We need a six-axis handling arm for 165 kg in the catalogue. The buyers build robot cells for parts plants and foundries: they bolt on their own gripper and run it three shifts in dusty halls. Plan on 400 a year. Reach should be at least 2.35 m from the base's axis to the middle of the wrist, with the load's centre up to 300 mm off the tool face, or 250 mm to the side if it's held close. It serves stations all round, so the base needs a full turn. The hand must tilt 110° each way, and its two turning joints must go 300° each way. Top speeds: 90°/s on the three big joints, 130°/s on the hand's three. Repeatability ±0.3 mm.

Arm and steel floor frame together stay under 1,800 kg. The frame gets welded to the cell's floor plate and has to fit on 1.4 m square. Grippers come with our usual face: six M10 on a 125 circle and six on a 92, 8 mm dowels, a 63 H7 centring recess. It runs off our existing 200 V cabinet, whose six servo drives give 80 A peak on three axes and 35 A on the other three. Bring one 8 mm air line up to the elbow.

If power fails, it holds where it is. ISO 10218-1 applies, so a big joint that overruns at full speed and load must be stopped mechanically; renewing something afterwards is fine. A fitter should be able to swap the hand end in the cell. We've got turning, milling, grinding, gear cutting, sheet metal, welding and paint in house, and we buy from sand, investment and die foundries, forges, moulders, extruders, spring makers and the usual drive and bearing suppliers.

**Design reasoning**

**What 165 kg asks of each joint**

The load weighs 165 × 9.81 = 1,619 N. I put the tool face 225 mm from the wrist's centre, so a load 300 mm off the face has a lever of 525 mm: 850 N m on the bend and roll joints, or about 880 with the hand's own weight. Held 250 mm to the side, it puts 405 N m on the twist joint.

The shoulder stands 285 mm ahead of the swing axis. The lower arm is 1,150 mm long, and the wrist's centre is 1,250 mm from the elbow. At the shoulder's 76° limit that reaches 285 + 1,116 + 1,250 = 2,651 mm. Shorter links could just touch 2.35 m, but a straight elbow can't push a tool any further out. With these, the elbow is still bent by about 60° at 2.35 m and shoulder height.

At full stretch the load alone puts 1,619 × 2.89 = 4.7 kN m on the shoulder. The arm's own weight adds about 4.1 by estimate, so 8.8 in all. The cabinet's 80 A fixes the motor: at 0.82 N m an ampere I can use 65 N m peak, and such a motor gives 28 N m continuously. Through 201:1 at 85% that is 4.8 kN m, and the reducer is rated 4.4. Half the weight must be carried some other way. A counterweight on a 0.5 m lever would need 1,080 kg for 5.3 kN m, which breaks the mass limit. Two nested coil springs in a swinging case do it: at full lean they pull 56 N/mm × 386 mm + 37 N/mm × 286 mm = 32 kN on a 165 mm crank, or 5.3 kN m. The worst remainder falls at a middling lean, about 4.1 kN m by estimate.

The elbow has no such help. The load asks 1,619 × 1.775 = 2.9 kN m there, and the forearm and hand about 1.0 more. That equals its reducer's 3.9 kN m rating, so every kilogram beyond the elbow counts.

**Keeping weight back at the elbow**

A parallelogram would let the elbow's motor and reducer sit low and save the shoulder about 0.7 kN m. Its bars can't pass their dead points, though, so the elbow would get less than 180°; driven directly it gets 241°. I put motor and reducer on the elbow's axis.

The three wrist motors weigh 9.5 kg each. In the wrist they would add 350 N m to an elbow with nothing to spare, and their leads would have to survive the hand's turns. They stand behind the casing's gear box instead, about over the elbow's axis, and drive through 37:54 spur gears, two concentric tubes and an inner shaft. No wire enters the wrist, so roll and twist get 360° each way.

Casing and forearm are A356-T6 aluminium, since iron would weigh 2.7 times as much. The forearm's tube is 140 mm outside with 12 mm walls. At its rear end it sees about 2.3 kN m, and with a section modulus of 142,000 mm³ that is 16 MPa. Base, head, lower arm, wrist base and fork are ductile iron, for stiffness in closed or crowded shapes. At 400 a year these are sand castings, with 1.5° of draft and 4 to 5 mm of stock on machined faces. Weldments would need many fitted plates for the same closed boxes.

All six reducers are cycloidal, with main bearings that carry the next link. One arcminute of play at the swing is 0.8 mm at full reach, which rules out ordinary planetary gearheads. The wrist's units must be made to order: 980 N m for roll and bend and 540 for twist in cases of 146 to 160 mm. The roll motor limits its joint to 936 N m.

**A full turn, with an end to it**

A motor on the swing axis would leave the harness to wrap round the outside. I use a hollow reducer and set the motor beside it, with an 18-tooth pinion on a 100-tooth centre gear. The leads rise through an 88 mm bore, with a slack loop below that spreads the half turn over a metre of torsion cable.

Fixed stops would eat into the turn: a 44 mm dog and two 62 mm buffers at 240 mm radius take about 40°. So the dog pushes a loose lever, which swings 19.5° to either side before it meets a buffer. The buffers crush once and are renewed. The swing's absorbs 155 kN × 36 mm = 5.6 kJ, against an estimated 5.5 at an uncapped 110°/s; the shoulder's 5.3 against 5.1; the elbow's 2.2 against 2.1.

**Parting the wrist from the forearm**

If the long shafts carried the wrist's bevel gears, each wrist swap would mean shimming in the cell. I part the bend and twist drives at splines in the wrist's flange. Short stubs stay in the wrist, where they are located and shimmed on the bench; the long shafts only slide in the splined sleeves. Twelve M8 screws then free the whole hand end. Lip seals keep gear box, roll reducer and wrist as separate grease rooms, and lips at motor speed are fluoro rubber on hardened tracks.

The tool flange is C45 steel with the grippers' face cut straight into it. The spur gears I make are 16MnCr5, hobbed and hardened. Motors, reducers, bearings, bevel gears, seals and buffers are bought.

At the base, two sockets of different sizes keep power and encoder cables apart, and a split frame takes the pull off them. The harness climbs outside the lower arm in clamps and divides behind the elbow. The air line ends there at a push-in union. Two lithium cells keep the encoders' counts.

Assembly runs upward: base on its welded frame, swing reducer and stops, head, shoulder drive, lower arm, balancer. The upper arm is built on a bench with its wrist and hoisted on whole. Harness and grease come last, and gauge holes of 6 mm set each joint's zero. The balancer must be closed, and opened, in a press. Its springs push with 18 kN even when the arm is upright, so nobody may free them in the cell. Hexagon steel slugs are bonded into the sockets of the cap's screws, and of those in the rear cover over the rod's nut: no key fits, and heat frees the slugs when the balancer is back in the press. Pliers might still turn a head, and a warning plate, not yet drawn, won't stop them: the heads must be sunk or shrouded before release.

A split steel collar, 52 mm long and relieved round the wiper, is to come with each arm, to hold the rod while its pin is drawn; it has still to be modelled. With the arm 10° off upright it goes round the rod, in the 53 mm between cap and eye. Upright would leave only 50, so on the way there, at 7 to 8°, the collar takes over the springs' pull and the pin comes free. The arm must be jogged slowly and stopped at that point: the rod's lever is only 30 mm there, so the drive's peak of 11 kN m could press on the collar with some 370 kN and crush the eye's shank. Care alone won't do, so the controller needs a torque limit for this job. The collar bears on the corners of the eye's shank: 18 kN on some 250 mm² is 72 MPa.

**Against the brief**

- Payload: wrist not yet met: 880 N m against 936 and 980, and 405 against 540, rests on special ratings two to four times the catalogue's. The maker must prove them on an endurance run, or larger units go in, with a stronger elbow and shoulder to carry them. Shoulder not shown: 4.1 against 4.4 kN m leaves 7% on estimated weights, so it must be summed again from the pieces; if it comes to more than 4.4, stronger springs or a larger reducer go in. The elbow has no continuous reserve at full stretch, so the duty cycle is to be tested; if that sum brings it over 3.9, a larger reducer goes in.
- Reach: met, 2,651 mm against 2,350.
- Travel: met. Swing 360°, tilt 130° each way (110 asked), roll and twist 360° each way (300 asked).
- Top speed: met by gearing, with a light load only. The big joints could do 110°/s and are capped at 90 for their stops; the hand's do 150 to 240. Rated motor torque lasts only to 1,500 rpm, about 45°/s at the shoulder, so the controller slows a fully loaded arm. How far is to be worked out and put to the buyer; if it won't do, motors and drives must change.
- Repeatability: to be tested. ±0.3 mm at full reach is ±0.4 arcminute at the swing, so first the reducers' lost motion has to be summed.
- Mass: met on the budget, 1,100 kg of arm and 410 of frame against 1,800. Summing the pieces gives nearer 1,600, so the first arm gets weighed.
- Floor frame: met, 1,165 × 1,190 mm over the feet, inside 1,400 square. It must be welded down, since at full reach it would tip.
- Tool face, cabinet and air: met. Six M10 on 125 and six on 92, 8 mm dowels, 63 H7; 8 mm tube to the elbow. The motors peak at 79 and 32 A, against 80 and 35.
- Power failure: met. The main brakes hold 40 × 201 = 8.0 kN m against 4.1, the roll's 12 × 133 = 1.6 against 0.88.
- Overrun: not yet met. At 110°/s the buffers take only a few per cent more than the estimated energy, and that leaves out the drives' push during the crush. At the elbow this is up to 9.75 kN m × 24 / 190 = 1.2 kJ, so even at 90°/s its buffer must take 1.4 + 1.2 = 2.6 kJ and has 2.2: it needs at least 110 kN over the same stroke, not 90. Add the push in at the swing and shoulder too before release, and enlarge any buffer that falls short. Capping the big joints at 90°/s cuts the moving energy to (90 / 110)² = 67%, for slower light-load cycles. The elbow folds no further than −71°. If it went to −80°, then in a hard overrun the harness guard would touch the lower arm, and the wrist could meet the shoulder's ring, before the buffer was fully crushed. The link lengths cause this. 24 mm of crush at 190 mm radius takes 7.2° and the gap before it 1.5°, so a full crush from −71° ends at −79.7°. That costs 9° of folding. The rest of ISO 10218-1, such as the stop circuit's performance level, is still to be assessed.
- Hand swap: met, twelve screws and two splines, then fresh sealant, grease for the roll reducer and new zeros for the hand's joints.
- Dust and three shifts: gears and rolling bearings run sealed, but the balancer's trunnion bushes are open and need seals added; life to be worked out for reducers, bearings and springs, then tested.

Two more risks are mine. Catalogue reducers of the wrist's size are rated at a quarter to a half of what I ask, so I depend on one special supply. The gear flanks aren't ground after hardening, which will cost some noise: measure it, and grind them if it's too loud.

**What keeps the wrist from release**

The wrist's reducers hold up its release until the maker has proved them. The model that follows has them as sized here, without the larger units, or the stronger elbow and shoulder, that a failed endurance run would call for.

design.py (build123d, millimetres) builds the pieces and their assembly, and ends with product, the parts list, where each made piece names the folder of its shop programs. Its other words: bodies: what moves as one, the first standing still; joins: how the copies of a body hold; joints: a tree, each at 0 in the pose drawn; stops: copies that meet at the end of a range; loops: pins that close a linkage; couples: gears, screws, belts and cables; followers: pushed along until they touch; springs: their two ends; cables: drawn only; order: each copy with the way it comes from, and how far; show: about six seconds of the product at work; stands: false if it is held, hung or bolted down; mounted: what a wall, door or bench holds; pushed: stays until it is moved on; yearly: how many are made in a year; spec: the ratings, loads, sizes and flows of such a product; drives: what moves each axis; tools: tool points with their payload; tolerances: datums, sizes and fits that matter, by piece. Part 1 of 5:

FILE: design.py
"""Link frames: X forward, Y left, Z up."""
import math
from functools import cache
from typing import NamedTuple

from build123d import *


# ---------------------------------------------------------------- axes and pose
SHOULDER_X, SHOULDER_Z = 285, 650
ARM_LENGTH = 1150
FOREARM_Z, FOREARM_LENGTH = 250, 1225
FLANGE_X = 225
POSE = {"S": 3, "L": -53, "U": -70, "R": -2, "B": 24, "T": 0}
TRAVEL = {"S": (-180, 180), "L": (-60, 76), "U": (-71, 170), "R": (-360, 360), "B": (-130, 130), "T": (-360, 360)}

# ---------------------------------------------------------------- shop standards
STOCK = 4  # on cast faces that are machined
DRAFT = 1.5
LEAN = math.tan(math.radians(DRAFT))
LEAD = 0.8  # lead-in of bores and spigots
PRESS, RING_FIT, SLIP = 0.03, 0.012, 0.05  # interference of a press fit and of a bearing's ring; play of a spigot
CLOSE_SLIP, WIDE_SLIP = 0.03, 0.16  # play of a turned pin in its bore, and of a spigot over 200 across
PILOT_PLAY = 0.02  # of each pilot between a motor and the reducer whose input gear it carries
SHRINK_FIT, FLOAT = 0.02, 0.01  # interference of a hub on a shaft of 20; play of a bearing's ring that slides
SHIM = 1  # DIN 988; a thicker or thinner one is chosen at assembly
DOWEL, CASE_DOWEL = (8, 20), (6, 16)
GAUGE_HOLE = (6, 10)  # reamed in both links of each joint: the setting gauge drops into the pair only at the joint's zero
PITCH = {3: 0.5, 4: 0.7, 5: 0.8, 6: 1, 8: 1.25, 10: 1.5, 12: 1.75, 16: 2, 20: 2.5, 24: 3}
CLEARANCE = {3: 3.4, 4: 4.5, 5: 5.5, 6: 6.6, 8: 9, 10: 11, 12: 13.5, 16: 17.5, 20: 22}
HEAD = {3: 5.5, 4: 7, 5: 8.5, 6: 10, 8: 13, 10: 16, 12: 18, 16: 24, 20: 30}  # ISO 4762
HEX_KEY = {3: 2.5, 4: 3, 5: 4, 6: 5, 8: 6, 10: 8, 12: 10, 16: 14, 20: 17}
WAYS = {"+X": (1, 0, 0), "-X": (-1, 0, 0), "+Y": (0, 1, 0), "-Y": (0, -1, 0), "+Z": (0, 0, 1), "-Z": (0, 0, -1)}
ABOVE = (Align.CENTER, Align.CENTER, Align.MIN)
BELOW = (Align.CENTER, Align.CENTER, Align.MAX)


# ---------------------------------------------------------------- sketch helpers
def facing(way, x=0, y=0, z=0):
    """The plane through a point that looks along an axis. Its own x is X, or Y on planes that look along X."""
    return Plane((x, y, z), x_dir=(0, 1, 0) if way[1] == "X" else (1, 0, 0), z_dir=WAYS[way])


def polar(radius, angle):
    return radius * math.cos(math.radians(angle)), radius * math.sin(math.radians(angle))


def circle_of(count, radius, start=0):
    return [polar(radius, start + 360 * k / count) for k in range(count)]


def corners(u, v):
    return [(u, v), (-u, v), (-u, -v), (u, -v)]


def outline(points, radius=0):
    """A face through corners (u, v), rounded by radius, or (u, v, radius of their own); a negative one is a chamfer."""
    ends = []
    for before, corner, after in zip(points[-1:] + points[:-1], points, points[1:] + points[:1]):
        r, at = corner[2] if len(corner) > 2 else radius, Vector(corner[:2])
        back, on = (Vector(before[:2]) - at).normalized(), (Vector(after[:2]) - at).normalized()
        half = math.radians(back.get_angle(on)) / 2
        run = r / math.tan(half) if r > 0 else -r
        ends.append((at + back * run, at + (back + on).normalized() * (r / math.sin(half) - r) if r > 0 else None, at + on * run))
    edges = []
    for (start, middle, end), following in zip(ends, ends[1:] + ends[:1]):
        if middle is not None:
            edges.append(Edge.make_three_point_arc(start, middle, end))
        elif start != end:
            edges.append(Edge.make_line(start, end))
        if (following[0] - end).length > 1e-6:
            edges.append(Edge.make_line(end, following[0]))
    return Face(Wire(edges))


def oval(points):
    """A face inside one smooth curve through the points."""
    return Face(Wire([Edge.make_spline([Vector(p) for p in points], periodic=True, parameters=range(len(points) + 1))]))


def slab(plane, points, height, radius=0, taper=0, mode=Mode.ADD):
    """Extrudes an outline from a plane."""
    face = outline(points, radius)
    extrude(plane * (face if face.normal_at().Z > 0 else outline(points[::-1], radius)), height, taper=taper, mode=mode)


def spin(plane, points, radius=0, mode=Mode.ADD):
    """Revolves an outline of (radius, height) about a plane's normal."""
    revolve(plane * (Plane.XZ * outline(points, radius)), Axis(plane.origin, plane.z_dir), mode=mode)


def post(plane, d, height, mode=Mode.ADD, at=((0, 0),)):
    """Cylinders that stand on a plane, or hang under it if the height is negative."""
    with Locations(plane), Locations(*at):
        Cylinder(d / 2, abs(height), align=ABOVE if height > 0 else BELOW, mode=mode)


def drafted(plane, at, angle, height):
    """The face of a drafted wall that stands on a plane at a point and looks toward an angle, at a height over the plane."""
    return Plane(plane.location * Pos(*at) * Rot(0, 0, angle) * Pos(-LEAN * height, 0, height) * Rot(0, 90 - DRAFT, 0))


def tapered_core(plane, d, depth):
    spin(plane, [(0, 0), (d / 2, 0), (d / 2 - LEAN * depth, -depth), (0, -depth)], mode=Mode.SUBTRACT)


def blend(radius, *places):
    """Rounds the edge that passes nearest to each place."""
    for place in places:
        fillet(edges().sort_by_distance(place)[0], radius)


# ---------------------------------------------------------------- machined features
class Facing(NamedTuple):
    """A round land: all that stands above the plane between two diameters is cut away."""
    face: Plane
    d: float
    inner: float = 0
    height: float = STOCK + 1
    at: tuple = ((0, 0),)

    def cut(self):
        if self.inner:
            spin(self.face, [(self.inner / 2, 0), (self.d / 2, 0), (self.d / 2, self.height), (self.inner / 2, self.height)], mode=Mode.SUBTRACT)
        else:
            post(self.face, self.d, self.height, Mode.SUBTRACT, self.at)


class Spigot(NamedTuple):
    """A pilot or journal that stands on the plane, with its shoulder out to the diameter land, and a lead-in."""
    face: Plane
    d: float
    height: float
    land: float

    def cut(self):
        r, top = self.d / 2, self.height
        spin(self.face, [(r, 0), (self.land / 2, 0), (self.land / 2, top + 1), (r - LEAD - 1, top + 1), (r, top - LEAD)], mode=Mode.SUBTRACT)


class Flat(NamedTuple):
    """A free pad, faced."""
    face: Plane
    length: float
    width: float
    height: float = STOCK + 1

    def cut(self):
        slab(self.face, corners(self.length / 2, self.width / 2), self.height, 10, mode=Mode.SUBTRACT)


class Bore(NamedTuple):
    """A bore under the plane, opened from the diameter rough; its floor reaches in to inner. A seat is H7, with a lead-in."""
    face: Plane
    d: float
    depth: float
    rough: float = 0
    inner: float = None
    seat: bool = True

    def cut(self):
        r, lead = self.d / 2, LEAD * self.seat
        mouth = [(r, -lead), (r + lead, 0)] if lead else [(r, 0)]
        spin(self.face, [(0, -self.depth), (r, -self.depth), *mouth, (0, 0)], mode=Mode.SUBTRACT)


class Groove(NamedTuple):
    """A face groove for an O-ring of 3 cord."""
    face: Plane
    d: float
    width: float = 4
    depth: float = 2.4

    def cut(self):
        a, b = (self.d - self.width) / 2, (self.d + self.width) / 2
        spin(self.face, [(a, 0), (b, 0), (b, -self.depth), (a, -self.depth)], mode=Mode.SUBTRACT)


class Holes(NamedTuple):
    """Holes under the plane: "plain", "pocket" (flat floor), "reamed", "tapped" (blind) or "threaded" (through). sink: a counterbore (d, depth)."""
    face: Plane
    at: list
    d: float
    depth: float
    kind: str = "plain"
    sink: tuple = None
    fine: float = None

    @property
    def pitch(self):
        return self.fine or PITCH[self.d]

    @property
    def core(self):
        return math.ceil((self.d - self.pitch) * 10 - 0.01) / 10

    @property
    def drilled(self):
        return self.depth + 3 * self.pitch if self.kind == "tapped" else self.depth

    def cutters(self):
        with BuildPart() as hole:
            post(Plane.XY, self.d, -self.depth)
            if self.kind == "tapped":
                post(Plane.XY, self.core, -self.drilled)
            if self.sink:
                post(Plane.XY, self.sink[0], -self.sink[1])
        return [self.face.location * Pos(*at) * hole.solid() for at in self.at]

    def cut(self):
        add(self.cutters(), mode=Mode.SUBTRACT)

    def seats(self):
        """Where the screws' heads bear."""
        return [self.face.location * Pos(u, v, -self.sink[1] if self.sink else 0) for u, v in self.at]

    def threads(self):
        spot = lambda u, v, z: [round(c, 3) for c in self.face.from_local_coords((u, v, z))]
        return [{"male": False, "d": self.d, "pitch": self.pitch, "from": spot(u, v, 0), "to": spot(u, v, -self.depth)} for u, v in self.at if self.kind in ("tapped", "threaded")]


def machine(cuts):
    """Faces and bores one by one, then all holes at once."""
    holes = []
    for feature in cuts.values():
        if isinstance(feature, Holes):
            holes += feature.cutters()
        else:
            feature.cut()
    if holes:
        add(holes, mode=Mode.SUBTRACT)


def threads_of(cuts):
    return [thread for feature in cuts.values() if isinstance(feature, Holes) for thread in feature.threads()]


# ---------------------------------------------------------------- turned and toothed shapes
CHAMFER = 0.5
SEAL_LEAD = (2, 6)  # DIN 3760: rise and length of the cone that opens a seal's lip
BACKLASH = 0.05  # off each tooth


class Key(NamedTuple):
    """DIN 6885, with its depth in the shaft and in the hub. Form B has square ends, and bears over its whole length."""
    form: str
    width: float
    height: float
    length: float
    in_shaft: float
    in_hub: float

    @property
    def seat(self):
        return self.length + self.width * (self.form == "B")

    @property
    def way(self):
        return self.width, self.in_hub


KEYS = {20: Key("B", 6, 6, 16, 3.5, 2.8), 35: Key("A", 10, 6, 25, 3.7, 2.4), 50: Key("A", 14, 6, 32, 4, 2.1)}  # by shaft; the tubes take the low form


def stepped(start, steps, side=1, edge=CHAMFER, coned=()):
    """A profile (diameter, z) from steps (diameter, up to z), with its outer edges broken, or coned at the places named; side is -1 for a bore."""
    points, sizes = [], [None, *(d for d, _ in steps), None]
    for k, (d, end) in enumerate(steps):
        for neighbour, z, way in ((sizes[k], start, 1), (sizes[k + 2], end, -1)):
            free, (rise, length) = neighbour is None or (d - neighbour) * side > 2 * edge, SEAL_LEAD if z in coned else (edge, edge)
            points += [(d - 2 * rise * side, z), (d, z + length * way)][::way] if free and edge else [(d, z)]
        start = end
    return points


class Turned(NamedTuple):
    """A piece about Z: steps outside and inside, ring grooves outside and reliefs inside (diameter, from, to), the middles of keyseats along +X,
    the edges that are coned to open a seal's lip, and the chamfer of the bore."""
    start: float
    outside: list
    inside: list = None
    grooves: tuple = ()
    keyseats: tuple = ()
    coned: tuple = ()
    reliefs: tuple = ()
    mouth: float = CHAMFER

    @property
    def end(self):
        return self.outside[-1][1]

    @property
    def profile(self):
        return stepped(self.start, self.outside, coned=self.coned)

    def diameter_at(self, z):
        return next(d for d, end in self.outside if z < end)

    def key_at(self, z):
        return KEYS[round(self.diameter_at(z))]

    def key_face(self, z):
        return Plane((self.diameter_at(z) / 2, 0, z), x_dir=(0, 0, 1), z_dir=(1, 0, 0))

    def turn(self):
        inside = stepped(self.start, self.inside, -1, self.mouth) if self.inside else [(0, self.start), (0, self.end)]
        spin(Plane.XY, [(d / 2, z) for d, z in self.profile + inside[::-1]])
        for d, z0, z1 in self.grooves:
            Facing(Plane.XY.offset(z0), self.diameter_at(z0) + 2, d, z1 - z0).cut()
        for d, z0, z1 in self.reliefs:
            post(Plane.XY.offset(z0), d, z1 - z0, Mode.SUBTRACT)
        for z in self.keyseats:
            key = self.key_at(z)
            with BuildSketch(self.key_face(z)) as seat:
                SlotOverall(key.seat, key.width)
            extrude(seat.sketch, key.in_shaft, both=True, mode=Mode.SUBTRACT)


def keyway(bore, z0, z1, width, depth):
    slab(Plane.XY.offset(z0), [(0, -width / 2), (bore / 2 + depth, -width / 2), (bore / 2 + depth, width / 2), (0, width / 2)], z1 - z0, mode=Mode.SUBTRACT)


def tooth_half_angle(module, teeth, radius):
    """Half the angle that a 20 degree involute tooth covers at a radius."""
    pitch = module * teeth / 2
    base = pitch * math.cos(math.radians(20))
    involute = lambda r: math.tan(a := math.acos(min(1, base / r))) - a
    return math.degrees((math.pi * module / 2 - BACKLASH) / (2 * pitch) + involute(pitch) - involute(radius))


def gear_outline(module, teeth, play=0):
    """A spur gear with a tooth on +X; with play on its flanks, the splined hole that it slides in."""
    pitch = module * teeth / 2
    tip, root = (pitch + 1.2 * module, pitch - module) if play else (pitch + module, pitch - 1.25 * module)
    low = max(pitch * math.cos(math.radians(20)), root)
    middle = low + 0.45 * (tip - low)
    at = lambda k, r, side: Vector(polar(r, 360 * k / teeth + side * (tooth_half_angle(module, teeth, r) + math.degrees(play / pitch))))
    edges = []
    for k in range(teeth):
        gap = [at(k, low, 1), at(k, root, 1), at(k + 1, root, -1), at(k + 1, low, -1)] if low > root else [at(k, root, 1), at(k + 1, root, -1)]
        edges += [Edge.make_three_point_arc(at(k, low, -1), at(k, middle, -1), at(k, tip, -1)), Edge.make_line(at(k, tip, -1), at(k, tip, 1)),
                  Edge.make_three_point_arc(at(k, tip, 1), at(k, middle, 1), at(k, low, 1)), *map(Edge.make_line, gap, gap[1:])]
    return Face(Wire(edges))


def cut_teeth(module, teeth, z0, z1):
    """Cuts the gaps into a blank of the tip diameter."""
    rim = Face(Wire.make_circle(module * (teeth / 2 + 3)), [gear_outline(module * 1.0005, teeth).outer_wire()])
    extrude(Pos(0, 0, z0) * rim, z1 - z0, dir=(0, 0, 1), mode=Mode.SUBTRACT)


def meshed(driver, driver_teeth, follower, teeth, contact):
    """The follower's frame, turned about its axis until its teeth fall between the driver's at the point of contact."""
    bearing = lambda frame: math.degrees(math.atan2(*tuple((frame.inverse() * contact).position)[1::-1]))
    return follower * Rot(0, 0, bearing(follower) - (180 - driver_teeth * bearing(driver)) / teeth)


# ---------------------------------------------------------------- servo motors, bought
class Motor(NamedTuple):
    """The flange's face is z = 0, the shaft points to -z, the sockets to +x."""
    name: str
    square: float
    flange: float
    spigot: float
    bolt_circle: float
    screw: int
    shaft: float
    shaft_length: float
    key: tuple  # width, height over the shaft, length
    end_screw: int
    length: float
    cap: tuple  # encoder cover: diameter, height
    rated: float
    peak: float
    kg: float
    plug: float  # the thread of its keyed power socket, x 1.5
    lead: float

    @property
    def holes(self):
        return circle_of(4, self.bolt_circle / 2, 45)

    @property
    def stack(self):
        """Along z: the stator's ends, the rear bearing's face, the brake's ends."""
        return 30, self.length - 58, self.length - 50, self.length - 34, self.length - 8

    @property
    def power_socket(self):
        return facing("+X", self.square / 2 + 6, 0, self.length - 45)

    @property
    def encoder_socket(self):
        return facing("+X", self.cap[0] / 2 + 3, 0, self.length + self.cap[1] / 2)


# Both are wound for 4000 rpm on 200 V: 0.82 and 0.72 N m an ampere, so 150 V and 169 V of back voltage at the axes' top speeds.
# They give their rated torque up to 1500 rpm; the controller lowers speed and acceleration under full load.
MAIN_MOTOR = Motor("AC servo motor 4.4 kW 200 V, 28 N m, 4000 rpm, with 24 V brake of 40 N m, thermal protector and absolute encoder", 180, 18, 114.3, 200, 12, 35, 40, (10, 3, 28), 8, 166, (104, 36), 28, 65, 25.5, 48, 16)
WRIST_MOTOR = Motor("AC servo motor 1.3 kW 200 V, 8.3 N m, 4000 rpm, with 24 V brake of 12 N m, thermal protector and absolute encoder", 130, 12, 110, 145, 8, 22, 34, (6, 2.5, 20), 6, 138, (86, 30), 8.3, 23.3, 9.5, 32, 11)
MOTOR_PILOT = 5
MOTOR_BEARING = (12, 14)  # width, ring section
MOTOR_RIBS = (5, 2, 10)  # width and depth of the grooves between the frame's ribs, and their pitch
ENCODER_PLUG, SOCKET_THREAD = 20, 12  # a keyed circular connector, M20 x 1.5


@cache
def make_motor_frame(m):
    half, (front, back, wall, brake, brake_end) = m.square / 2, m.stack
    room, seat = half - 9, m.shaft / 2 + MOTOR_BEARING[1]
    notch = m.bolt_circle / 2 * math.sqrt(2) - half - 1.25 * m.screw
    octagon = [(x, y) for a, b in ((half - 1, notch), (notch, half - 1)) for x, y in corners(a, b)]
    with BuildPart() as frame:
        slab(Plane.XY, corners(half, half), m.flange, 0.15 * m.square)
        slab(Plane.XY, sorted(octagon, key=lambda p: math.atan2(p[1], p[0])), m.length, 6)
        post(Plane.XY, m.spigot - PILOT_PLAY, -MOTOR_PILOT)
        with BuildSketch(Plane.XY.offset(m.flange + 8)):
            with PolarLocations(half - 1, 4), GridLocations(0, MOTOR_RIBS[2], 1, int(1.6 * notch / MOTOR_RIBS[2])):
                Rectangle(2 * MOTOR_RIBS[1], MOTOR_RIBS[0])
        extrude(amount=m.power_socket.origin.Z - m.plug / 2 - m.flange - 16, mode=Mode.SUBTRACT)
        spin(Plane.XY.offset(m.length), [(0, 0), (m.cap[0] / 2, 0), (m.cap[0] / 2, m.cap[1], 4), (0, m.cap[1])])
        for socket, d in ((m.power_socket, m.plug), (m.encoder_socket, ENCODER_PLUG)):
            slab(socket, corners(d / 2 + 4, d / 2 + 4), -12, 3)
            post(socket, d, SOCKET_THREAD)
        gap = m.shaft / 2 + 1
        spin(Plane.XY, [(0, -MOTOR_PILOT), (gap, -MOTOR_PILOT), (gap, 6), (seat, 6), (seat, 6 + MOTOR_BEARING[0]), (room, 6 + MOTOR_BEARING[0]), (room, wall), (seat, wall), (seat, wall + MOTOR_BEARING[0]), (gap, wall + MOTOR_BEARING[0]),
                        (gap, brake), (room, brake), (room, brake_end), (gap, brake_end), (gap, m.length), (m.cap[0] / 2 - 10, m.length), (m.cap[0] / 2 - 10, m.length + m.cap[1] - 3), (0, m.length + m.cap[1] - 3)], mode=Mode.SUBTRACT)
        post(Plane.XY, CLEARANCE[m.screw], m.flange, Mode.SUBTRACT, m.holes)
    return frame.part


@cache
def make_motor_stator(m):
    front, back, *_ = m.stack
    bore, outer = 0.27 * m.square, m.square / 2 - 9
    with BuildPart() as stator:
        spin(Plane.XY, [(bore, front), (bore + 3, front), (bore + 3, front - 10, 4), (outer - 6, front - 10, 4), (outer - 6, front), (outer, front),
                        (outer, back), (outer - 6, back), (outer - 6, back + 7, 3), (bore + 3, back + 7, 3), (bore + 3, back), (bore, back)])
    return stator.part


@cache
def make_motor_rotor(m):
    front, back, wall, brake, brake_end = m.stack
    r, drum = m.shaft / 2, 0.27 * m.square - 0.7
    with BuildPart() as rotor:
        spin(Plane.XY, [(0, -m.shaft_length), (r - 1, -m.shaft_length), (r, 1 - m.shaft_length), (r, 18), (r + 4, 18), (r + 4, front), (drum, front), (drum, back), (r + 4, back), (r + 4, wall), (r, wall),
                        (r, brake + 2), (drum, brake + 2), (drum, brake + 6), (r, brake + 6), (r, brake_end), (6, brake_end), (6, m.length + 14), (0, m.length + 14)])
        with BuildSketch(Plane((r - 2, 0, 3 + m.key[2] / 2 - m.shaft_length), x_dir=(0, 0, 1), z_dir=(1, 0, 0))):
            SlotOverall(m.key[2], m.key[0])
        extrude(amount=m.key[1] + 2)
        post(Plane.XY.offset(-m.shaft_length), m.end_screw, 3 * m.end_screw, Mode.SUBTRACT)
    return rotor.part


@cache
def make_motor_brake(m):
    *_, brake, brake_end = m.stack
    outer, disc = m.square / 2 - 9, 0.27 * m.square + 1
    with BuildPart() as body:
        spin(Plane.XY, [(m.shaft / 2 + 2, brake), (outer, brake), (outer, brake_end), (m.shaft / 2 + 2, brake_end), (m.shaft / 2 + 2, brake + 6.3), (disc, brake + 6.3), (disc, brake + 1.7), (m.shaft / 2 + 2, brake + 1.7)])
    return body.part


@cache
def make_motor_encoder(m):
    with BuildPart() as encoder:
        spin(Plane.XY.offset(m.length), [(6.5, 0), (m.cap[0] / 2 - 14, 0), (m.cap[0] / 2 - 14, 22), (0, 22), (0, 15), (6.5, 15)])
    return encoder.part


def ball_race(bore, outer, width):
    """The section of a whole ball bearing: two rings and the row between them."""
    a, b, step = bore / 2, outer / 2, (outer - bore) / 7
    side = [(a, 0), (a + step, 0), (a + step, width / 4), (b - step, width / 4), (b - step, 0), (b, 0)]
    return side + [(r, width - z) for r, z in side[::-1]]


@cache
def make_motor_bearing(m):
    with BuildPart() as bearing:
        spin(Plane.XY, ball_race(m.shaft, m.shaft + 2 * MOTOR_BEARING[1], MOTOR_BEARING[0]))
    return bearing.part


def plug_mouth(d):
    """Where the lead leaves an angled plug, along its +x."""
    return 1.3 * d, 0, SOCKET_THREAD + 0.75 * d


@cache
def make_plug(d):
    reach, _, height = plug_mouth(d)
    with BuildPart() as plug:
        spin(Plane.XY, [(d / 2, 1), (d / 2 + 4, 1), (d / 2 + 4, SOCKET_THREAD + 5), (d / 2, SOCKET_THREAD + 5), (d / 2, height + d / 2, d / 3), (0, height + d / 2), (0, SOCKET_THREAD), (d / 2, SOCKET_THREAD)])
        spin(facing("+X", z=height), [(0, 0), (0.4 * d, 0), (0.4 * d, 0.8 * d), (0.46 * d, 0.8 * d), (0.46 * d, reach, 2), (0, reach)])
    return plug.part


# ---------------------------------------------------------------- cycloidal reducers, bought
class Reducer(NamedTuple):
    """The carrier's output face is z = 0, and the case lies toward +z. Teeth and pins are left out, and discs and cranks ride with the carrier"""
    name: str
    ratio: float
    carrier: float
    case: float
    flange: float
    nose: float
    flange_span: tuple
    length: float
    races: tuple  # the main bearings' bore and outer diameter
    bore: float
    pinion: float
    crank_circle: float
    case_holes: tuple
    case_screw: int
    out_holes: tuple
    out_screw: int
    out_depth: float  # of the tapped holes; 0 where the screws pass through
    kg: float
    pilot: float = 0
    cover_holes: tuple = ()  # M5, in the flange
    input_races: tuple = ()  # of the input's two ball bearings in the carrier: outer diameter, width, and the front one's z
    out_dowels: tuple = ()
    case_dowels: tuple = ()
    tail: float = 0  # the close pilot behind the flange that centres a motor on the axis

    @property
    def stack(self):
        """Along z: the two main bearings' width, and the room between them."""
        width = round((self.length - self.nose) / 4)
        return width, self.nose + width, self.length - width

    @property
    def crank(self):
        return round(self.races[0] / 9)

    @property
    def cranks(self):
        return circle_of(3, self.crank_circle / 2, 60)

    @property
    def input_bearings(self):
        return [self.input_races[2], self.length - self.input_races[1]] if self.input_races else []

    @property
    def case_face(self):
        return Plane.XY.offset(self.flange_span[1])


def clusters(*rows):
    """Three groups of screws between a reducer's cranks; a row is (radius, count, step in degrees)."""
    return tuple(polar(radius, 120 * group + step * (k - (count - 1) / 2)) for group in range(3) for radius, count, step in rows for k in range(count))


HEAD_SCREWS = [polar(150, a) for a in (26, 39, 52, 152, 165, *range(208, 326, 13))]
S_REDUCER = Reducer("hollow cycloidal reducer 36:1, 4900 N m, with centre gear in ball bearings", 36, 336, 390, 464, 18, (66, 94), 112, (324, 364), 120, 122, 222,
                    tuple(circle_of(15, 213, 10)), 16, tuple((x, -y) for x, y in HEAD_SCREWS), 12, 24, 84, input_races=(150, 16, 0))
L_REDUCER = Reducer("cycloidal reducer 201:1, 4400 N m, with input gear", 201, 286, 310, 370, 24, (68, 94), 104, (252, 288), 40, 30, 142,
                    tuple(circle_of(24, 170, 7.5)), 12, clusters((130, 5, 11), (104, 3, 14)), 12, 26, 58, tail=300)
U_REDUCER = Reducer("cycloidal reducer 201:1, 3900 N m, with input gear", 201, 244, 270, 326, 10, (42, 69), 97, (226, 254), 40, 30, 124,
                    tuple(circle_of(16, 150, 11.25)), 12, clusters((104, 6, 13)), 12, 22, 42)
R_REDUCER = Reducer("hollow cycloidal reducer 91:1, 980 N m, with centre gear in ball bearings", 91, 140, 148, 184, 17, (22, 37), 87, (116, 134), 45, 48, 86,
                    tuple(circle_of(16, 83, 11.25)), 8, tuple(circle_of(12, 61, 15)), 8, 14, 10, input_races=(58, 7, 19), out_dowels=(polar(61, 90),))
B_REDUCER = Reducer("cycloidal reducer 101:1, 980 N m, with input shaft in ball bearings", 101, 136, 160, 210, 14, (20, 32), 56, (126, 144), 20, 22, 68,
                    tuple(circle_of(16, 92, 11.25)), 8, clusters((52, 3, 19)), 10, 0, 8, 82, tuple(corners(*polar(94, 22.5))), (42, 12, 2), (polar(52, 60),))
T_REDUCER = Reducer("cycloidal reducer 57:1, 540 N m, with input shaft in ball bearings", 57, 138, 146, 146, 13, (13, 58), 58, (104, 122), 20, 22, 58,
                    tuple(at for angle in (15, 32.5, 50) for at in corners(*polar(67, angle))), 6, tuple(polar(61, 60 * k + s) for k in range(6) for s in (19, 41)), 6, 11, 6,
                    input_races=(42, 12, 13), out_dowels=(polar(61, 30),), case_dowels=(polar(67, 0),))
ECCENTRIC = 1.5
PLANET_SPAN, PINION_END = (2, 10), 11  # behind the reducer's back
T_CASE_THREAD = 12


def carrier_posts(r, more=0):
    inner, outer = max(r.bore / 2 + 5, 0.3 * r.races[0]) - more, r.races[0] / 2 - 1 + more
    with BuildSketch() as posts:
        Circle(outer)
        Circle(inner, mode=Mode.SUBTRACT)
        for k in range(3):
            add(Pos(*polar(2.4 * more, 60 + 120 * k)) * outline([(0, 0), polar(2 * outer, 28 + 120 * k), polar(2 * outer, 92 + 120 * k)]), mode=Mode.SUBTRACT)
    return posts.sketch


@cache
def make_reducer_case(r):
    _, low, high = r.stack
    seat, pins, rim = r.races[1] / 2, r.races[1] / 2 - 2, (r.case - SLIP) / 2
    tail = (r.tail - PILOT_PLAY) / 2 if r.tail else rim
    step = [(rim, r.flange_span[1] - 1), (tail, r.flange_span[1] - 1)] if r.tail else []
    with BuildPart() as case:
        spin(Plane.XY, [(seat, r.nose), (rim - LEAD, r.nose), (rim, r.nose + LEAD), *step, (tail, r.length - LEAD), (tail - LEAD, r.length), (seat, r.length), (seat, high), (pins, high), (pins, low), (seat, low)])
        if r.flange > r.case:
            spin(Plane.XY, [(tail - 1, r.flange_span[0]), (r.flange / 2, r.flange_span[0], 1), (r.flange / 2, r.flange_span[1], 1), (tail - 1, r.flange_span[1])])
            post(r.case_face, CLEARANCE[r.case_screw], r.flange_span[0] - r.flange_span[1], Mode.SUBTRACT, r.case_holes)
            if r.cover_holes:
                post(r.case_face, 5, r.flange_span[0] - r.flange_span[1], Mode.SUBTRACT, r.cover_holes)
        else:
            post(r.case_face, r.case_screw, -T_CASE_THREAD, Mode.SUBTRACT, r.case_holes)
            post(r.case_face, CASE_DOWEL[0], -CASE_DOWEL[1] / 2 - 1, Mode.SUBTRACT, r.case_dowels)
    return case.part


@cache
def make_reducer_carrier(r):
    _, low, high = r.stack
    hole, seat, nose, pilot = r.bore / 2 + 0.05, r.races[0] / 2, (r.carrier - SLIP) / 2, (r.pilot - SLIP) / 2
    with BuildPart() as carrier:
        spin(Plane.XY, [(hole, 0), (nose - LEAD, 0), (nose, LEAD), (nose, r.nose - 0.5), (seat + 3, r.nose - 0.5), (seat + 3, r.nose), (seat, r.nose), (seat, low), (hole, low)])
        spin(Plane.XY, [(hole, high), (seat, high), (seat, r.length), (hole, r.length)])
        extrude(Pos(0, 0, low) * carrier_posts(r), high - low)
        if r.pilot:
            spin(Plane.XY, [(pilot - 8, 0), (pilot - 8, -5), (pilot - LEAD, -5), (pilot, LEAD - 5), (pilot, 0)])
        post(Plane.XY.offset(r.length), r.crank, r.nose + 3 - r.length, Mode.SUBTRACT, r.cranks)
        post(Plane.XY, r.out_screw if r.out_depth else CLEARANCE[r.out_screw], r.out_depth or r.length, Mode.SUBTRACT, r.out_holes)
        if r.input_races:
            outer, width, front = r.input_races
            spin(Plane.XY, [(0, 0), (outer / 2, 0), (outer / 2, front + width), (outer / 2 - 2, front + width), (outer / 2 - 2, r.length - width), (outer / 2, r.length - width), (outer / 2, r.length), (0, r.length)], mode=Mode.SUBTRACT)
        if r.out_dowels:
            post(Plane.XY, DOWEL[0], DOWEL[1] / 2 + 1, Mode.SUBTRACT, r.out_dowels)
    return carrier.part


@cache
def make_reducer_bearing(r):
    with BuildPart() as bearing:
        spin(Plane.XY, ball_race(*r.races, r.stack[0]))
    return bearing.part


@cache
def make_input_bearing(r):
    with BuildPart() as bearing:
        spin(Plane.XY, ball_race(r.bore, *r.input_races[:2]))
    return bearing.part


@cache
def make_reducer_disc(r):
    _, low, high = r.stack
    with BuildPart() as disc:
        with BuildSketch():
            with Locations((ECCENTRIC, 0)):
                Circle(r.races[1] / 2 - 2.2 - ECCENTRIC)
            Circle((r.input_races[0] if r.input_races else r.bore) / 2 + 2, mode=Mode.SUBTRACT)
            add(carrier_posts(r, 1), mode=Mode.SUBTRACT)
            with Locations(*r.cranks):
                Circle(r.crank / 2, mode=Mode.SUBTRACT)
        extrude(amount=(high - low) / 2 - 0.6)
    return disc.part


def disc_places(r):
    _, low, high = r.stack
    return [Pos(0, 0, low + 0.1), Pos(0, 0, (low + high) / 2 + 0.5) * Rot(0, 0, 120)]


@cache
def make_reducer_crank(r):
    with BuildPart() as crank:
        post(Plane.XY.offset(r.nose + 3), r.crank, r.length - r.nose)
        post(Plane.XY.offset(r.length + PLANET_SPAN[0]), r.crank_circle - r.pinion - 1, PLANET_SPAN[1] - PLANET_SPAN[0])
    return crank.part


INPUT_SLEEVE, INPUT_SPAN = 50, (-61, -45, -7)  # along the motor's z: the pinion's tip, the sleeve's ends
MOTOR_GAP = 61  # from a main reducer's back to its motor's face
S_MODULE, S_TEETH, S_WHEEL_SPAN = 2.5, (18, 100), (-34, -10)
R_SOCKET = (105, 153)
R_TUBE, B_TUBE, T_SHAFT = 50, 35, 20


@cache
def make_input_gear():
    tip, low, high = INPUT_SPAN
    with BuildPart() as gear:
        Turned(tip, [(L_REDUCER.pinion, low), (INPUT_SLEEVE, high)], [(CLEARANCE[8], -MAIN_MOTOR.shaft_length), (MAIN_MOTOR.shaft, high)], coned=[low]).turn()
        keyway(MAIN_MOTOR.shaft, -MAIN_MOTOR.shaft_length, high, MAIN_MOTOR.key[0], MAIN_MOTOR.key[1] + 0.3)
    return gear.part


def make_swing_centre_gear():
    r, (top, bottom) = S_REDUCER, S_WHEEL_SPAN
    with BuildPart() as gear:
        Turned(top, [(S_MODULE * (S_TEETH[1] + 2), bottom), (r.pinion + 6, -0.05), (r.bore, r.length + 0.05), (r.pinion, r.length + PINION_END)], [(GUARD_TUBE + 3, r.length + PINION_END)]).turn()
        cut_teeth(S_MODULE, S_TEETH[1], top, bottom)
    return gear.part


def make_roll_centre_gear():
    """The unit locates it both ways on its own two bearings. The retaining ring at its nose is drawn in one with it"""
    r = R_REDUCER
    with BuildPart() as gear:
        Turned(r.nose, [(r.pinion, r.input_bearings[0] - 0.05), (r.bore, r.length + 0.05), (r.pinion, r.length + PINION_END), (R_TUBE + 14, R_SOCKET[1])],
               [(B_TUBE + 1, r.nose + 25), (B_TUBE + 3, R_SOCKET[0]), (R_TUBE + SLIP, R_SOCKET[1])]).turn()
        keyway(R_TUBE, *R_SOCKET, *KEYS[R_TUBE].way)
    return gear.part


def make_turned(piece):
    with BuildPart() as part:
        piece.turn()
    return part.part


# ---------------------------------------------------------------- other bought parts
class Bearing(NamedTuple):
    name: str
    bore: float
    outer: float
    width: float
    grams: float

    @property
    def race(self):
        return (self.bore + (self.outer - self.bore) * 7 / 22) / 2


SHAFT_BEARING = Bearing("BEARING 6004", 20, 42, 12, 69)
TUBE_BEARING = Bearing("ball bearing 6907, 35 x 55 x 10", 35, 55, 10, 75)
ROOT_BEARING = Bearing("ball bearing 6010, 50 x 80 x 16", 50, 80, 16, 260)
CHEEK_BEARING = Bearing("ball bearing 6911-2RS, 55 x 80 x 13", 55, 80, 13, 185)
PINION_BEARING = Bearing("ball bearing 6011, 55 x 90 x 18", 55, 90, 18, 385)
EYE_BEARING = Bearing("sealed full-complement roller bearing SL04 5008, 40 x 68 x 38, with grease groove", 40, 68, 38, 560)
NEEDLE_CUP = (26, 16)  # HK2016-2RS
NEEDLE_SEAT = NEEDLE_CUP[0] - RING_FIT  # 26 N6 at its wide end: the hub that is shrunk on over each cup closes the seat further
BUSH, GUIDE_BUSH, WIPER = (40, 44, 20), (40, 44, 40), (40, 50, 7)
END_CAP = (47, 7)
CIRCLIPS = {20: (1.2, 19, 1.3, 4, 2.6), 35: (1.5, 33, 1.6, 5.6, 3.9), 40: (1.75, 37.5, 1.85, 6, 4.4)}  # DIN 471: thickness, groove, its width, lug, back
SHIMS = {20: 28, 35: 45}  # outside, by shaft
WASHERS = {10: (10.5, 20, 2), 20: (21, 37, 3)}  # ISO 7089
NUTS = {20: (30, 18), 24: (36, 21.5)}  # ISO 4032


def raceway(b):
    """Where the rings meet, as (diameter, z): the rolling elements run in the inner ring's groove."""
    return [(2 * b.race - 2 * depth, b.width * share) for depth, share in ((0, 0.3), (0.8, 0.35), (0.8, 0.65), (0, 0.7))]


@cache
def make_inner_ring(b):
    rim = stepped(0, [(2 * b.race, b.width)])
    with BuildPart() as ring:
        spin(Plane.XY, [(d / 2, z) for d, z in rim[:2] + raceway(b) + rim[2:] + stepped(0, [(b.bore, b.width)], -1)[::-1]])
    return ring.part


@cache
def make_outer_ring(b):
    """With the rolling elements"""
    lip = b.outer - (2 * b.race - b.bore)
    bore = stepped(0, [(lip, 0.3), (2 * b.race, b.width - 0.3), (lip, b.width)], -1, 0)
    with BuildPart() as ring:
        spin(Plane.XY, [(d / 2, z) for d, z in stepped(0, [(b.outer, b.width)]) + (bore[:3] + raceway(b) + bore[3:])[::-1]])
    return ring.part


def make_needle_cup():
    (d, width), lip = NEEDLE_CUP, T_SHAFT / 2 + 0.4
    with BuildPart() as cup:
        spin(Plane.XY, [(lip, 0), (d / 2, 0, 0.8), (d / 2, width, 0.8), (lip, width), (lip, width - 1), (d / 2 - 1, width - 1), (d / 2 - 1, 1), (lip, 1)])
    return cup.part


def make_needle_cage():
    middle, width = T_SHAFT / 2 + 1, NEEDLE_CUP[1]
    with BuildPart() as cage:
        spin(Plane.XY, [(middle - 0.4, 1.1), (middle + 0.5, 1.1), (middle + 0.5, width - 1.1), (middle - 0.4, width - 1.1)])
        post(Plane.XY.offset(1.7), 1.98, width - 3.4, at=circle_of(26, middle))
    return cage.part


@cache
def make_bush(bore, outer, length):
    return make_turned(Turned(0, [(outer, length)], [(bore, length)]))


@cache
def make_circlip(shaft):
    thick, groove, _, lug, back = CIRCLIPS[shaft]
    with BuildPart() as clip:
        with BuildSketch():
            with Locations((0, 0.2 * back)):
                Circle(groove / 2 + 0.8 * back)
            with Locations((0, -groove / 2)):
                Rectangle(3 * lug, 3 * lug)
            Circle(groove / 2 + lug, mode=Mode.INTERSECT)
            Circle(groove / 2, mode=Mode.SUBTRACT)
            Rectangle(0.9 * lug, shaft, align=(Align.CENTER, Align.MAX), mode=Mode.SUBTRACT)
        extrude(amount=thick)
    return clip.part


def clip_groove(shaft, face, side):
    """The groove of a circlip that bears on a face at z, from its +z (1) or -z (-1) side."""
    _, d, width, *_ = CIRCLIPS[shaft]
    return d, *sorted((face, face + side * width))


@cache
def make_key(shaft):
    k = KEYS[shaft]
    with BuildPart() as key:
        with BuildSketch():
            (SlotOverall if k.form == "A" else Rectangle)(k.length, k.width)
        extrude(amount=k.height)
        chamfer(key.edges().filter_by(Plane.XY), 0.25)
    return key.part


@cache
def make_ring(bore, outer, thick):
    with BuildPart() as ring:
        spin(Plane.XY, [(bore / 2, 0), (outer / 2, 0), (outer / 2, thick), (bore / 2, thick)])
    return ring.part


def make_shim(shaft):
    return make_ring(shaft + 0.1, SHIMS[shaft], SHIM)


@cache
def make_lip_seal(shaft, outer, width):
    """Its back is z = 0; the open side, toward +z, faces the grease."""
    a, b, wall = shaft / 2, outer / 2, min(2, (outer - shaft) / 10)
    with BuildPart() as seal:
        spin(Plane.XY, [(a + wall / 2, 0), (b, 0), (b, width), (b - wall, width), (b - wall, wall), (a + 1.5 * wall, wall), (a + 1.5 * wall, width - wall / 2), (a + wall / 2, width - wall / 2), (a - 0.3, 0.7 * width), (a + wall / 2, width / 2)])
    return seal.part


def make_end_cap():
    d, width = END_CAP
    with BuildPart() as cap:
        spin(Plane.XY, [(0, width), (d / 2, width, 1), (d / 2, 0), (d / 2 - 3, 0), (d / 2 - 3, width - 3), (0, width - 3)])
    return cap.part


@cache
def make_o_ring(groove):
    with BuildPart() as ring:
        Torus(groove.d / 2, 1.5)
    return ring.part


def hexagon(plane, across, height, mode=Mode.ADD):
    slab(plane, circle_of(6, across / math.sqrt(3)), height, mode=mode)


@cache
def make_screw(d, length):
    with BuildPart() as screw:
        spin(Plane.XY, [(0, -length), (0.45 * d, -length), (d / 2, 0.05 * d - length), (d / 2, 0), (HEAD[d] / 2, 0), (HEAD[d] / 2, 0.9 * d), (HEAD[d] / 2 - 0.1 * d, d), (0, d)])
        hexagon(Plane.XY.offset(d), HEX_KEY[d], -0.55 * d, Mode.SUBTRACT)
    return screw.part


@cache
def make_slug(d):
    """Bonded into the socket of a screw, so that no key fits it."""
    with BuildPart() as slug:
        hexagon(Plane.XY, HEX_KEY[d] - SLIP, d / 2)
    return slug.part


@cache
def make_nut(d):
    across, height = NUTS[d]
    with BuildPart() as nut:
        hexagon(Plane.XY, across, height)
        spin(Plane.XY, [(d / 2, 0), (across / 2, 0), (across / 2 + 5, 3), (across / 2 + 5, height - 3), (across / 2, height), (d / 2, height)], mode=Mode.INTERSECT)
    return nut.part


EARTH_LUG, LOCK_WASHER = (10, 1.7, 5.5, 18), (6.1, 11.8, 1.6)  # palm's width and thickness, barrel, reach; bore, outside, thickness


def make_earth_lug():
    width, thick, barrel, reach = EARTH_LUG
    with BuildPart() as lug:
        slab(Plane.XY, [(-width / 2, -width / 2, width / 2), (10, -width / 2, 2), (10, width / 2, 2), (-width / 2, width / 2, width / 2)], thick)
        post(facing("+X", 8, 0, barrel / 2 + 0.1), barrel, reach - 8)
        post(facing("+X", reach, 0, barrel / 2 + 0.1), 3.8, -8, Mode.SUBTRACT)
        post(Plane.XY, 6.4, thick, Mode.SUBTRACT)
    return lug.part


def make_lock_washer():
    bore, outer, thick = LOCK_WASHER
    with BuildPart() as washer:
        spin(Plane.XY, [(bore / 2, 0), (outer / 2, 0), (outer / 2, thick), (bore / 2, thick)])
        Box(outer, 0.4, 2 * thick, align=(Align.MIN, Align.CENTER, Align.CENTER), mode=Mode.SUBTRACT)
    return washer.part


def make_grease_plug():
    with BuildPart() as plug:
        post(Plane.XY, 10, -8)
        hexagon(Plane.XY, 5, -4, Mode.SUBTRACT)
    return plug.part


def make_dowel(d, length):
    return make_turned(Turned(0, [(d, length)]))


@cache
def make_diamond_pin(d, length):
    """Beside a spigot or a round dowel, it only clocks: its shank is pressed in, and its free half bears on two lands, toward +y and -y."""
    with BuildPart() as pin:
        Turned(0, [(d + PRESS, length / 2), (d - PILOT_PLAY, length)]).turn()
        for side in (1, -1):
            slab(Plane.XY.offset(length / 2), [(side * x * d, y * d) for x, y in ((0.06, 0.52), (0.4, 0), (0.06, -0.52), (1, -0.52), (1, 0.52))], length / 2, mode=Mode.SUBTRACT)
    return pin.part


class Mitre(NamedTuple):
    """A straight bevel gear for 1:1. Its pitch cone's apex is the origin; a tooth and the keyway lie toward +X."""
    module: float
    teeth: int
    face: float
    front: float
    back: float
    bore: float
    hub: float

    @property
    def name(self):
        return f"mitre gear, module {self.module:g}, {self.teeth} teeth, bore {self.bore:.0f} keyed, {self.back - self.front:g} long, hardened and lapped"

    @property
    def pitch_r(self):
        return self.module * self.teeth / 2


# The wrist's mitre gears are shrunk on warm, so that their keys have no play to hammer in.
BEND_INPUT_MITRE = Mitre(2.5, 30, 14, 30, 60, B_TUBE + RING_FIT - PRESS, 50)
BEND_MITRE = BEND_INPUT_MITRE._replace(back=90)  # its long hub keeps the key behind the needle cup
TWIST_MITRE = Mitre(2, 24, 10, 19, 35, T_SHAFT - SHRINK_FIT, 32)


@cache
def make_mitre_gear(g):
    root2 = math.sqrt(2)
    on_back_cone = lambda h, size=1: ((g.pitch_r + h / root2) * size, (g.pitch_r - h / root2) * size)
    small, heel = 1 - g.face / (g.pitch_r * root2), -1.6 * g.module
    flank = []
    for h in (-1.25, -0.5, 0.25, 1.1):
        r = g.pitch_r * root2 + h * g.module
        half = 180 / (g.teeth * root2) - tooth_half_angle(g.module, g.teeth * root2, r)
        along, across = polar(r, half)
        flank.append((on_back_cone(along - g.pitch_r * root2), across))
    section = [Vector(r, y, z) for (r, z), y in flank] + [Vector(r, -y, z) for (r, z), y in flank[::-1]]
    with BuildPart() as gear:
        spin(Plane.XY, [(g.bore / 2, g.front), (on_back_cone(heel, small)[0] - 0.5, g.front), on_back_cone(heel, small), on_back_cone(g.module, small), on_back_cone(g.module), on_back_cone(heel),
                        (g.hub / 2, on_back_cone(heel)[1]), (g.hub / 2, g.back - 1), (g.bore / 2 + 4, g.back - 1), (g.bore / 2 + 4, g.back), (g.bore / 2, g.back)])
        gap = loft([Face(Wire.make_polygon([p * size for p in section])) for size in (small - 0.03, 1.05)], ruled=True, mode=Mode.PRIVATE)
        with PolarLocations(0, g.teeth, 180 / g.teeth):
            add(gap, mode=Mode.SUBTRACT)
        keyway(g.bore, g.front, g.back, *KEYS[round(g.bore)].way)
    return gear.part


# ---------------------------------------------------------------- end stops of the main axes
# Just past each end of the travel a crash buffer meets a cast lug. Each bears its drive's peak torque, and crushes once, at a steady force, in an overrun.
OVERRUN = 1.5


class Buffer(NamedTuple):
    """A shell filled with metal foam under a crowned steel cap. Its foot is z = 0, over its stud."""
    d: float
    length: float
    stroke: float
    kn: float
    grams: float

    @property
    def name(self):
        return f"irreversible crash buffer {self.d} x {self.length}, stud M{BUFFER_STUD[0]}, {self.kn} kN over {self.stroke} mm, {self.kn * self.stroke / 1000:.1f} kJ"


BUFFERS, BUFFER_STUD = {"S": Buffer(62, 62, 36, 155, 360), "L": Buffer(62, 58, 34, 155, 340), "U": Buffer(48, 42, 24, 90, 170)}, (12, 14)
# The swing goes a full turn, so its stop is a lever that the head's dog pushes against one buffer or the other.
S_STOP_Z, LEVER_X, LEVER_SWING, LEVER_THICKNESS = 244, -410, 19.5, 40
LEVER_WAIST, LEVER_LENGTH, LEVER_EYE_R = (142, 26), 208, 34  # where it meets a buffer
LEVER_HALF = [(-LEVER_EYE_R, LEVER_EYE_R, LEVER_EYE_R - 1), (15, LEVER_EYE_R, 40), (50, LEVER_WAIST[1], 40), (LEVER_LENGTH, LEVER_WAIST[1], LEVER_WAIST[1] - 1)]
LEVER_OUTLINE = LEVER_HALF + [(x, -y, r) for x, y, r in LEVER_HALF[::-1]]
PIVOT_D, PIVOT_SEAT, PIVOT_BOSS = 36, 40, 68
LEVER_BORE = Bore(facing("+Z", z=LEVER_THICKNESS), PIVOT_D + 0.3, LEVER_THICKNESS + 1)
PIVOT_FACE = facing("+Z", LEVER_X, 0, S_STOP_Z)
STOP_PIN = Turned(-PIVOT_SEAT, [(PIVOT_D - CLOSE_SLIP, LEVER_THICKNESS + 1), (46, LEVER_THICKNESS + 8)], [(CLEARANCE[12], LEVER_THICKNESS - 5), (20, LEVER_THICKNESS + 8)])


def buffer_holes(axis, seats):
    return {f"{axis} buffer {k} thread": Holes(seat, [(0, 0)], BUFFER_STUD[0], BUFFER_STUD[1] + 2, "tapped") for k, seat in enumerate(seats, 1)}


def wall_ends(foot, angle, *spans):
    """Points of the wall behind a buffer that stands at foot and looks toward an angle, so far to its left."""
    return [tuple(Vector(foot) + Vector(polar(span, angle + 90)))[:2] for span in spans]


@cache
def make_buffer(b):
    with BuildPart() as buffer:
        post(Plane.XY, BUFFER_STUD[0], -BUFFER_STUD[1])
        hexagon(Plane.XY, round(0.85 * b.d), 6)
        post(Plane.XY.offset(6), b.d, b.length - 6)
        with Locations(facing("+X", z=b.length - 2.5 * b.d)):
            Sphere(2.5 * b.d, mode=Mode.INTERSECT)
    return buffer.part


def gauge_hole(face, depth=GAUGE_HOLE[1]):
    return Holes(face, [(0, 0)], GAUGE_HOLE[0], depth, "reamed")


def make_stop_pin():
    return make_turned(STOP_PIN)


def make_stop_lever():
    with BuildPart() as lever:
        slab(Plane.XY, LEVER_OUTLINE, LEVER_THICKNESS)
        LEVER_BORE.cut()
    return lever.part


# ---------------------------------------------------------------- base
FOOT_TOP, FOOT_REACH, FOOT_SIDE = 45, 376, 360
FOOT_DISC, FOOT_DISH, DISH_DEPTH = 656, 610, 6

FOOT_HALF = [(342, 212, 120), (FOOT_REACH, 312, 40), (FOOT_REACH, FOOT_SIDE, 22), (268, FOOT_SIDE, 30), (150, 286, 0), (-90, 300, 0), (-130, FOOT_SIDE - 8, 25), (-FOOT_REACH, FOOT_SIDE, 22), (-FOOT_REACH, 250, 25), (-335, 150, 0)]
ANCHORS = corners(315, 268) + corners(268, 315)
ANCHOR_LAND = FOOT_TOP - 2
JACK_HOLES = corners(357, 334) + corners(312, 340) + corners(340, 302) + corners(288, 288)
DRUM_TOP, DRUM_FOOT_R, DRUM_R, DRUM_ROOM_R = 168, 241, 233, 214
DECK_Z = (96, 114)  # the floor under the swing reducer
BOX_BACK, BOX_HALF, BOX_TOP, BOX_WALL = -445, 160, 192, 14
BOX_FRONT, BOX_FLARE = -150, 32  # its sides thicken toward the drum, under the buffers' lugs
BOX_MOUTH = (256, 132)
BOX_MIDDLE = 100
GUARD_TUBE, GUARD_BORE, GUARD_SEAT = 100, 88, 96
GUARD_FLANGE, GUARD_SCREWS = (136, 7), circle_of(6, 61)
DISH_HOLES, DISH_DRAIN, FRONT_HOLES = corners(55, 278), polar(284, 40), [(324, -28), (324, 28)]
S_GAUGE_AT, S_GAUGE_Z = polar(290, 149), 255
PLATE_SCREWS = [(u, v) for u in (-143, 0, 143) for v in (-78, 78)]
BOX_FACE = facing("-X", BOX_BACK, 0, BOX_MIDDLE)
# The swing's buffers stand on two lugs, which a beam joins under the lever.
S_LUG_ROOT, S_BUFFER_Z, S_LUG_TOP, S_BEAM_TOP, S_BEAM_X = facing("+Z", z=DRUM_TOP), 259, 288, 226, (-342, -286)
S_BUFFER_FOOT = tuple((Pos(LEVER_X, 0) * Rot(0, 0, LEVER_SWING) * Pos(LEVER_WAIST[0], LEVER_WAIST[1] + BUFFERS["S"].length + 0.05 - LEAN * (S_BUFFER_Z - DRUM_TOP))).position)[:2]
S_LUG = [*wall_ends(S_BUFFER_FOOT, LEVER_SWING - 90, -48, 42), (-262, 177), (-362, 166)]
S_BUFFER_SEATS = [drafted(S_LUG_ROOT, (S_BUFFER_FOOT[0], side * S_BUFFER_FOOT[1]), side * (LEVER_SWING - 90), S_BUFFER_Z - DRUM_TOP) for side in (1, -1)]
# Inside the box, pads carry the harness's entry frame, and a boss the earth screw.
ENTRY_FACE, ENTRY_SCREWS = facing("-X", -250, 0, 55), [(-98, -14), (98, -14)]
EARTH_FACE = facing("-X", BOX_BACK + 24, -112, 48)

BASE_CUTS = {
    "sole": Flat(facing("-Z", -35), 850, 750),
    "reducer face": Facing(facing("+Z", z=DRUM_TOP), 2 * DRUM_R + 8, S_REDUCER.case - 16),
    "reducer seat": Bore(facing("+Z", z=DRUM_TOP), S_REDUCER.case + WIDE_SLIP, 22, S_REDUCER.case - 2 * STOCK),
    "case ring groove": Groove(facing("+Z", z=DRUM_TOP), 403),
    "guard tube land": Facing(facing("+Z", z=DECK_Z[1]), 160, 70),
    "guard tube seat": Bore(facing("+Z", z=DECK_Z[1]), GUARD_SEAT, DECK_Z[1] - DECK_Z[0] + 1, GUARD_SEAT - 2 * STOCK),
    "guard ring groove": Groove(facing("+Z", z=DECK_Z[1]), 105),
    "guard screws": Holes(facing("+Z", z=DECK_Z[1]), GUARD_SCREWS, 6, 11, "tapped"),
    "grease outlet": Holes(facing("+Y", 0, DRUM_R + 4, DECK_Z[1] + 6), [(0, 0)], 10, 36, "threaded", fine=1),
    "pivot land": Facing(PIVOT_FACE, PIVOT_BOSS + 4),
    "pivot seat": Bore(PIVOT_FACE, PIVOT_D, PIVOT_SEAT, inner=0),
    "pivot screw": Holes(PIVOT_FACE.offset(-PIVOT_SEAT), [(0, 0)], 12, 18, "tapped"),
    **buffer_holes("swing", S_BUFFER_SEATS),
    "swing gauge hole": gauge_hole(facing("+Z", *S_GAUGE_AT, S_GAUGE_Z)),
    "dish holes": Holes(facing("+Z", z=FOOT_TOP - DISH_DEPTH), DISH_HOLES, 22, FOOT_TOP - DISH_DEPTH),
    "dish drain": Holes(facing("+Z", z=FOOT_TOP - DISH_DEPTH), [DISH_DRAIN], 10, FOOT_TOP - DISH_DEPTH),
    "front holes": Holes(facing("+Z", z=FOOT_TOP), FRONT_HOLES, 8, 16, "tapped"),
    "reducer screws": Holes(facing("+Z", z=DRUM_TOP), [(u, -v) for u, v in S_REDUCER.case_holes], 16, 28, "tapped"),
    "anchor lands": Facing(facing("+Z", z=ANCHOR_LAND), 40, at=ANCHORS),
    "anchor holes": Holes(facing("+Z", z=ANCHOR_LAND), ANCHORS, CLEARANCE[20], ANCHOR_LAND),
    "dowel and jack holes": Holes(facing("+Z", z=FOOT_TOP), JACK_HOLES, 16, FOOT_TOP),
    "plate screws": Holes(BOX_FACE, PLATE_SCREWS, 6, 12, "tapped"),
    "entry frame screws": Holes(ENTRY_FACE, ENTRY_SCREWS, 6, 16, "tapped"),
    "earth land": Facing(EARTH_FACE, 22),
    "earth screw": Holes(EARTH_FACE, [(0, 0)], 6, 10, "tapped"),
}


@cache
def base_casting():
    ground = facing("+Z", z=-STOCK)
    with BuildPart() as base:
        slab(ground, FOOT_HALF + [(x, -y, r) for x, y, r in FOOT_HALF[::-1]], FOOT_TOP + STOCK, taper=2)
        spin(Plane.XY, [(0, -STOCK), (FOOT_DISC / 2, -STOCK), (FOOT_DISC / 2 - 2, FOOT_TOP), (0, FOOT_TOP)])
        spin(Plane.XY, [(0, FOOT_TOP - DISH_DEPTH), (FOOT_DISH / 2 - 4, FOOT_TOP - DISH_DEPTH, 5), (FOOT_DISH / 2, FOOT_TOP), (0, FOOT_TOP)], mode=Mode.SUBTRACT)
        low = FOOT_TOP - DISH_DEPTH
        spin(Plane.XY, [(0, 0), (DRUM_FOOT_R + 20, 0), (DRUM_FOOT_R + 20, low), (DRUM_FOOT_R, low, 14), (DRUM_R, DRUM_TOP + STOCK), (0, DRUM_TOP + STOCK)])
        loft([facing("+X", x) * outline([(half + 4, -STOCK), (half, BOX_TOP, 8), (-half, BOX_TOP, 8), (-half - 4, -STOCK)]) for x, half in ((BOX_BACK, BOX_HALF), (BOX_FRONT, BOX_HALF + BOX_FLARE))], ruled=True)
        spin(Plane.XY, [(0, DRUM_TOP + STOCK), (DRUM_R, DRUM_TOP + STOCK), (DRUM_R + 1, DRUM_TOP - 3), (DRUM_R + 12, DRUM_TOP - 3), (DRUM_R + 60, BOX_TOP + 1), (0, BOX_TOP + 1)], mode=Mode.SUBTRACT)
        blend(8, *((-300, side * (BOX_HALF + BOX_FLARE / 2), FOOT_TOP) for side in (1, -1)))
        # the swing's stop, and the boss of its gauge hole
        spin(PIVOT_FACE, [(0, STOCK), (PIVOT_BOSS / 2 - 2, STOCK), (PIVOT_BOSS / 2, DRUM_TOP - S_STOP_Z), (0, DRUM_TOP - S_STOP_Z)])
        for side in (1, -1):
            slab(S_LUG_ROOT, [(x, side * y) for x, y in S_LUG], S_LUG_TOP - DRUM_TOP, 10, DRAFT)
        slab(S_LUG_ROOT, [(x, side * 155) for x, side in zip(S_BEAM_X + S_BEAM_X[::-1], (1, 1, -1, -1))], S_BEAM_TOP - DRUM_TOP, taper=DRAFT)
        slab(S_LUG_ROOT, [(x, side * 12) for x, side in zip((LEVER_X, S_BEAM_X[1] - 10, S_BEAM_X[1] - 10, LEVER_X), (1, 1, -1, -1))], S_BEAM_TOP - DRUM_TOP, taper=DRAFT)
        slab(facing("+Z", *S_GAUGE_AT, DRUM_TOP - 6), [(16, -15, 13), (16, 15, 13), (-24, 15), (-24, -8)], S_GAUGE_Z - DRUM_TOP + 6, taper=DRAFT)
        # rooms for the cables and the reducer
        spin(Plane.XY, [(0, -STOCK), (DRUM_ROOM_R + 8, -STOCK), (DRUM_ROOM_R, DECK_Z[0], 12), (GUARD_SEAT / 2 - STOCK, DECK_Z[0]), (GUARD_SEAT / 2 - STOCK, DECK_Z[1] + STOCK), (72, DECK_Z[1] + STOCK),
                        (76, DECK_Z[1] - 1), (S_REDUCER.case / 2 + 10, DECK_Z[1] - 1, 8), (S_REDUCER.case / 2 + 10, 128, 6), (S_REDUCER.case / 2 - STOCK, 142), (S_REDUCER.case / 2 - STOCK, DRUM_TOP + STOCK), (0, DRUM_TOP + STOCK)], mode=Mode.SUBTRACT)
        slab(BOX_FACE, corners(BOX_MOUTH[0] / 2, BOX_MOUTH[1] / 2), -30, 12, mode=Mode.SUBTRACT)
        with BuildSketch(facing("+Z", z=BOX_WALL + 4)):
            with Locations(((BOX_BACK + 20 - 180) / 2, 0)):
                RectangleRounded(-BOX_BACK - 20 - 180, 2 * (BOX_HALF - BOX_WALL), 10)
            Circle(DRUM_FOOT_R, mode=Mode.SUBTRACT)
        extrude(amount=DRUM_TOP - 2 * BOX_WALL - 8, mode=Mode.SUBTRACT)
        slab(facing("+X", BOX_BACK + 20, 0, BOX_TOP - 34), corners(BOX_HALF - BOX_WALL, 18), 120, 8, mode=Mode.SUBTRACT)
        slab(facing("+X", -300, 0, 55), corners(80, 37), 120, 12, mode=Mode.SUBTRACT)
        for u, v in ENTRY_SCREWS:
            slab(ENTRY_FACE, [(u - 14, v - 14, 6), (u + 14, v - 14, 6), (u + 14, 40), (u - 14, 40)], -36)
        slab(EARTH_FACE.offset(STOCK), [(16, -8, 8), (-38, -8), (-38, 32), (16, 32)], -26)
    return base.part


def make_base():
    with BuildPart() as base:
        add(base_casting())
        machine(BASE_CUTS)
    return base.part


# ---------------------------------------------------------------- turning head
HEAD_SEAT, HEAD_PILOT = DRUM_TOP + S_REDUCER.flange_span[1], 8
TABLE_R, TABLE_RIM, TABLE_TOP = 308, (298, 320), 362
GEAR_ROOM_R, GEAR_ROOM_TOP = 131, 332
S_MOTOR_ANGLE, S_MOTOR_Z = 100, 368
S_MOTOR_AT = polar(S_MODULE * sum(S_TEETH) / 2, S_MOTOR_ANGLE)
S_MOTOR_FACE = facing("+Z", *S_MOTOR_AT, S_MOTOR_Z)
INPUT_SEAL = (72, 8)
SWING_SLEEVE, SWING_SEAL = 60, (90, 8)  # the swing pinion's teeth pass clear through this seal and through its bearing
PINION_BEARING_Z, PINION_ROOM = 319, PINION_BEARING.outer - 2 * STOCK
GUARD_SEAL = (120, 12)
L_OUTPUT_Y = -80
RING_R, RING_Y, RING_BOLT_R = 248, (-56, 10, 30), 228
RING_SCREWS = circle_of(24, RING_BOLT_R)
RING_SEAT = 380
L_CASE_Y = L_OUTPUT_Y + L_REDUCER.flange_span[0]
# The pedestal is as thick as the ring's hub, and flares out to the table between the carrier's screws.
PEDESTAL_Y = (RING_Y[0] + 1, RING_Y[2] - 4)
PEDESTAL = [(72, TABLE_TOP - 12), (72, 575), (SHOULDER_X + 120, 575), (440, 452, 30), (326, 378, 30), (300, TABLE_RIM[0] + 10), (262, TABLE_RIM[0] + 10), (245, TABLE_TOP - 12)]
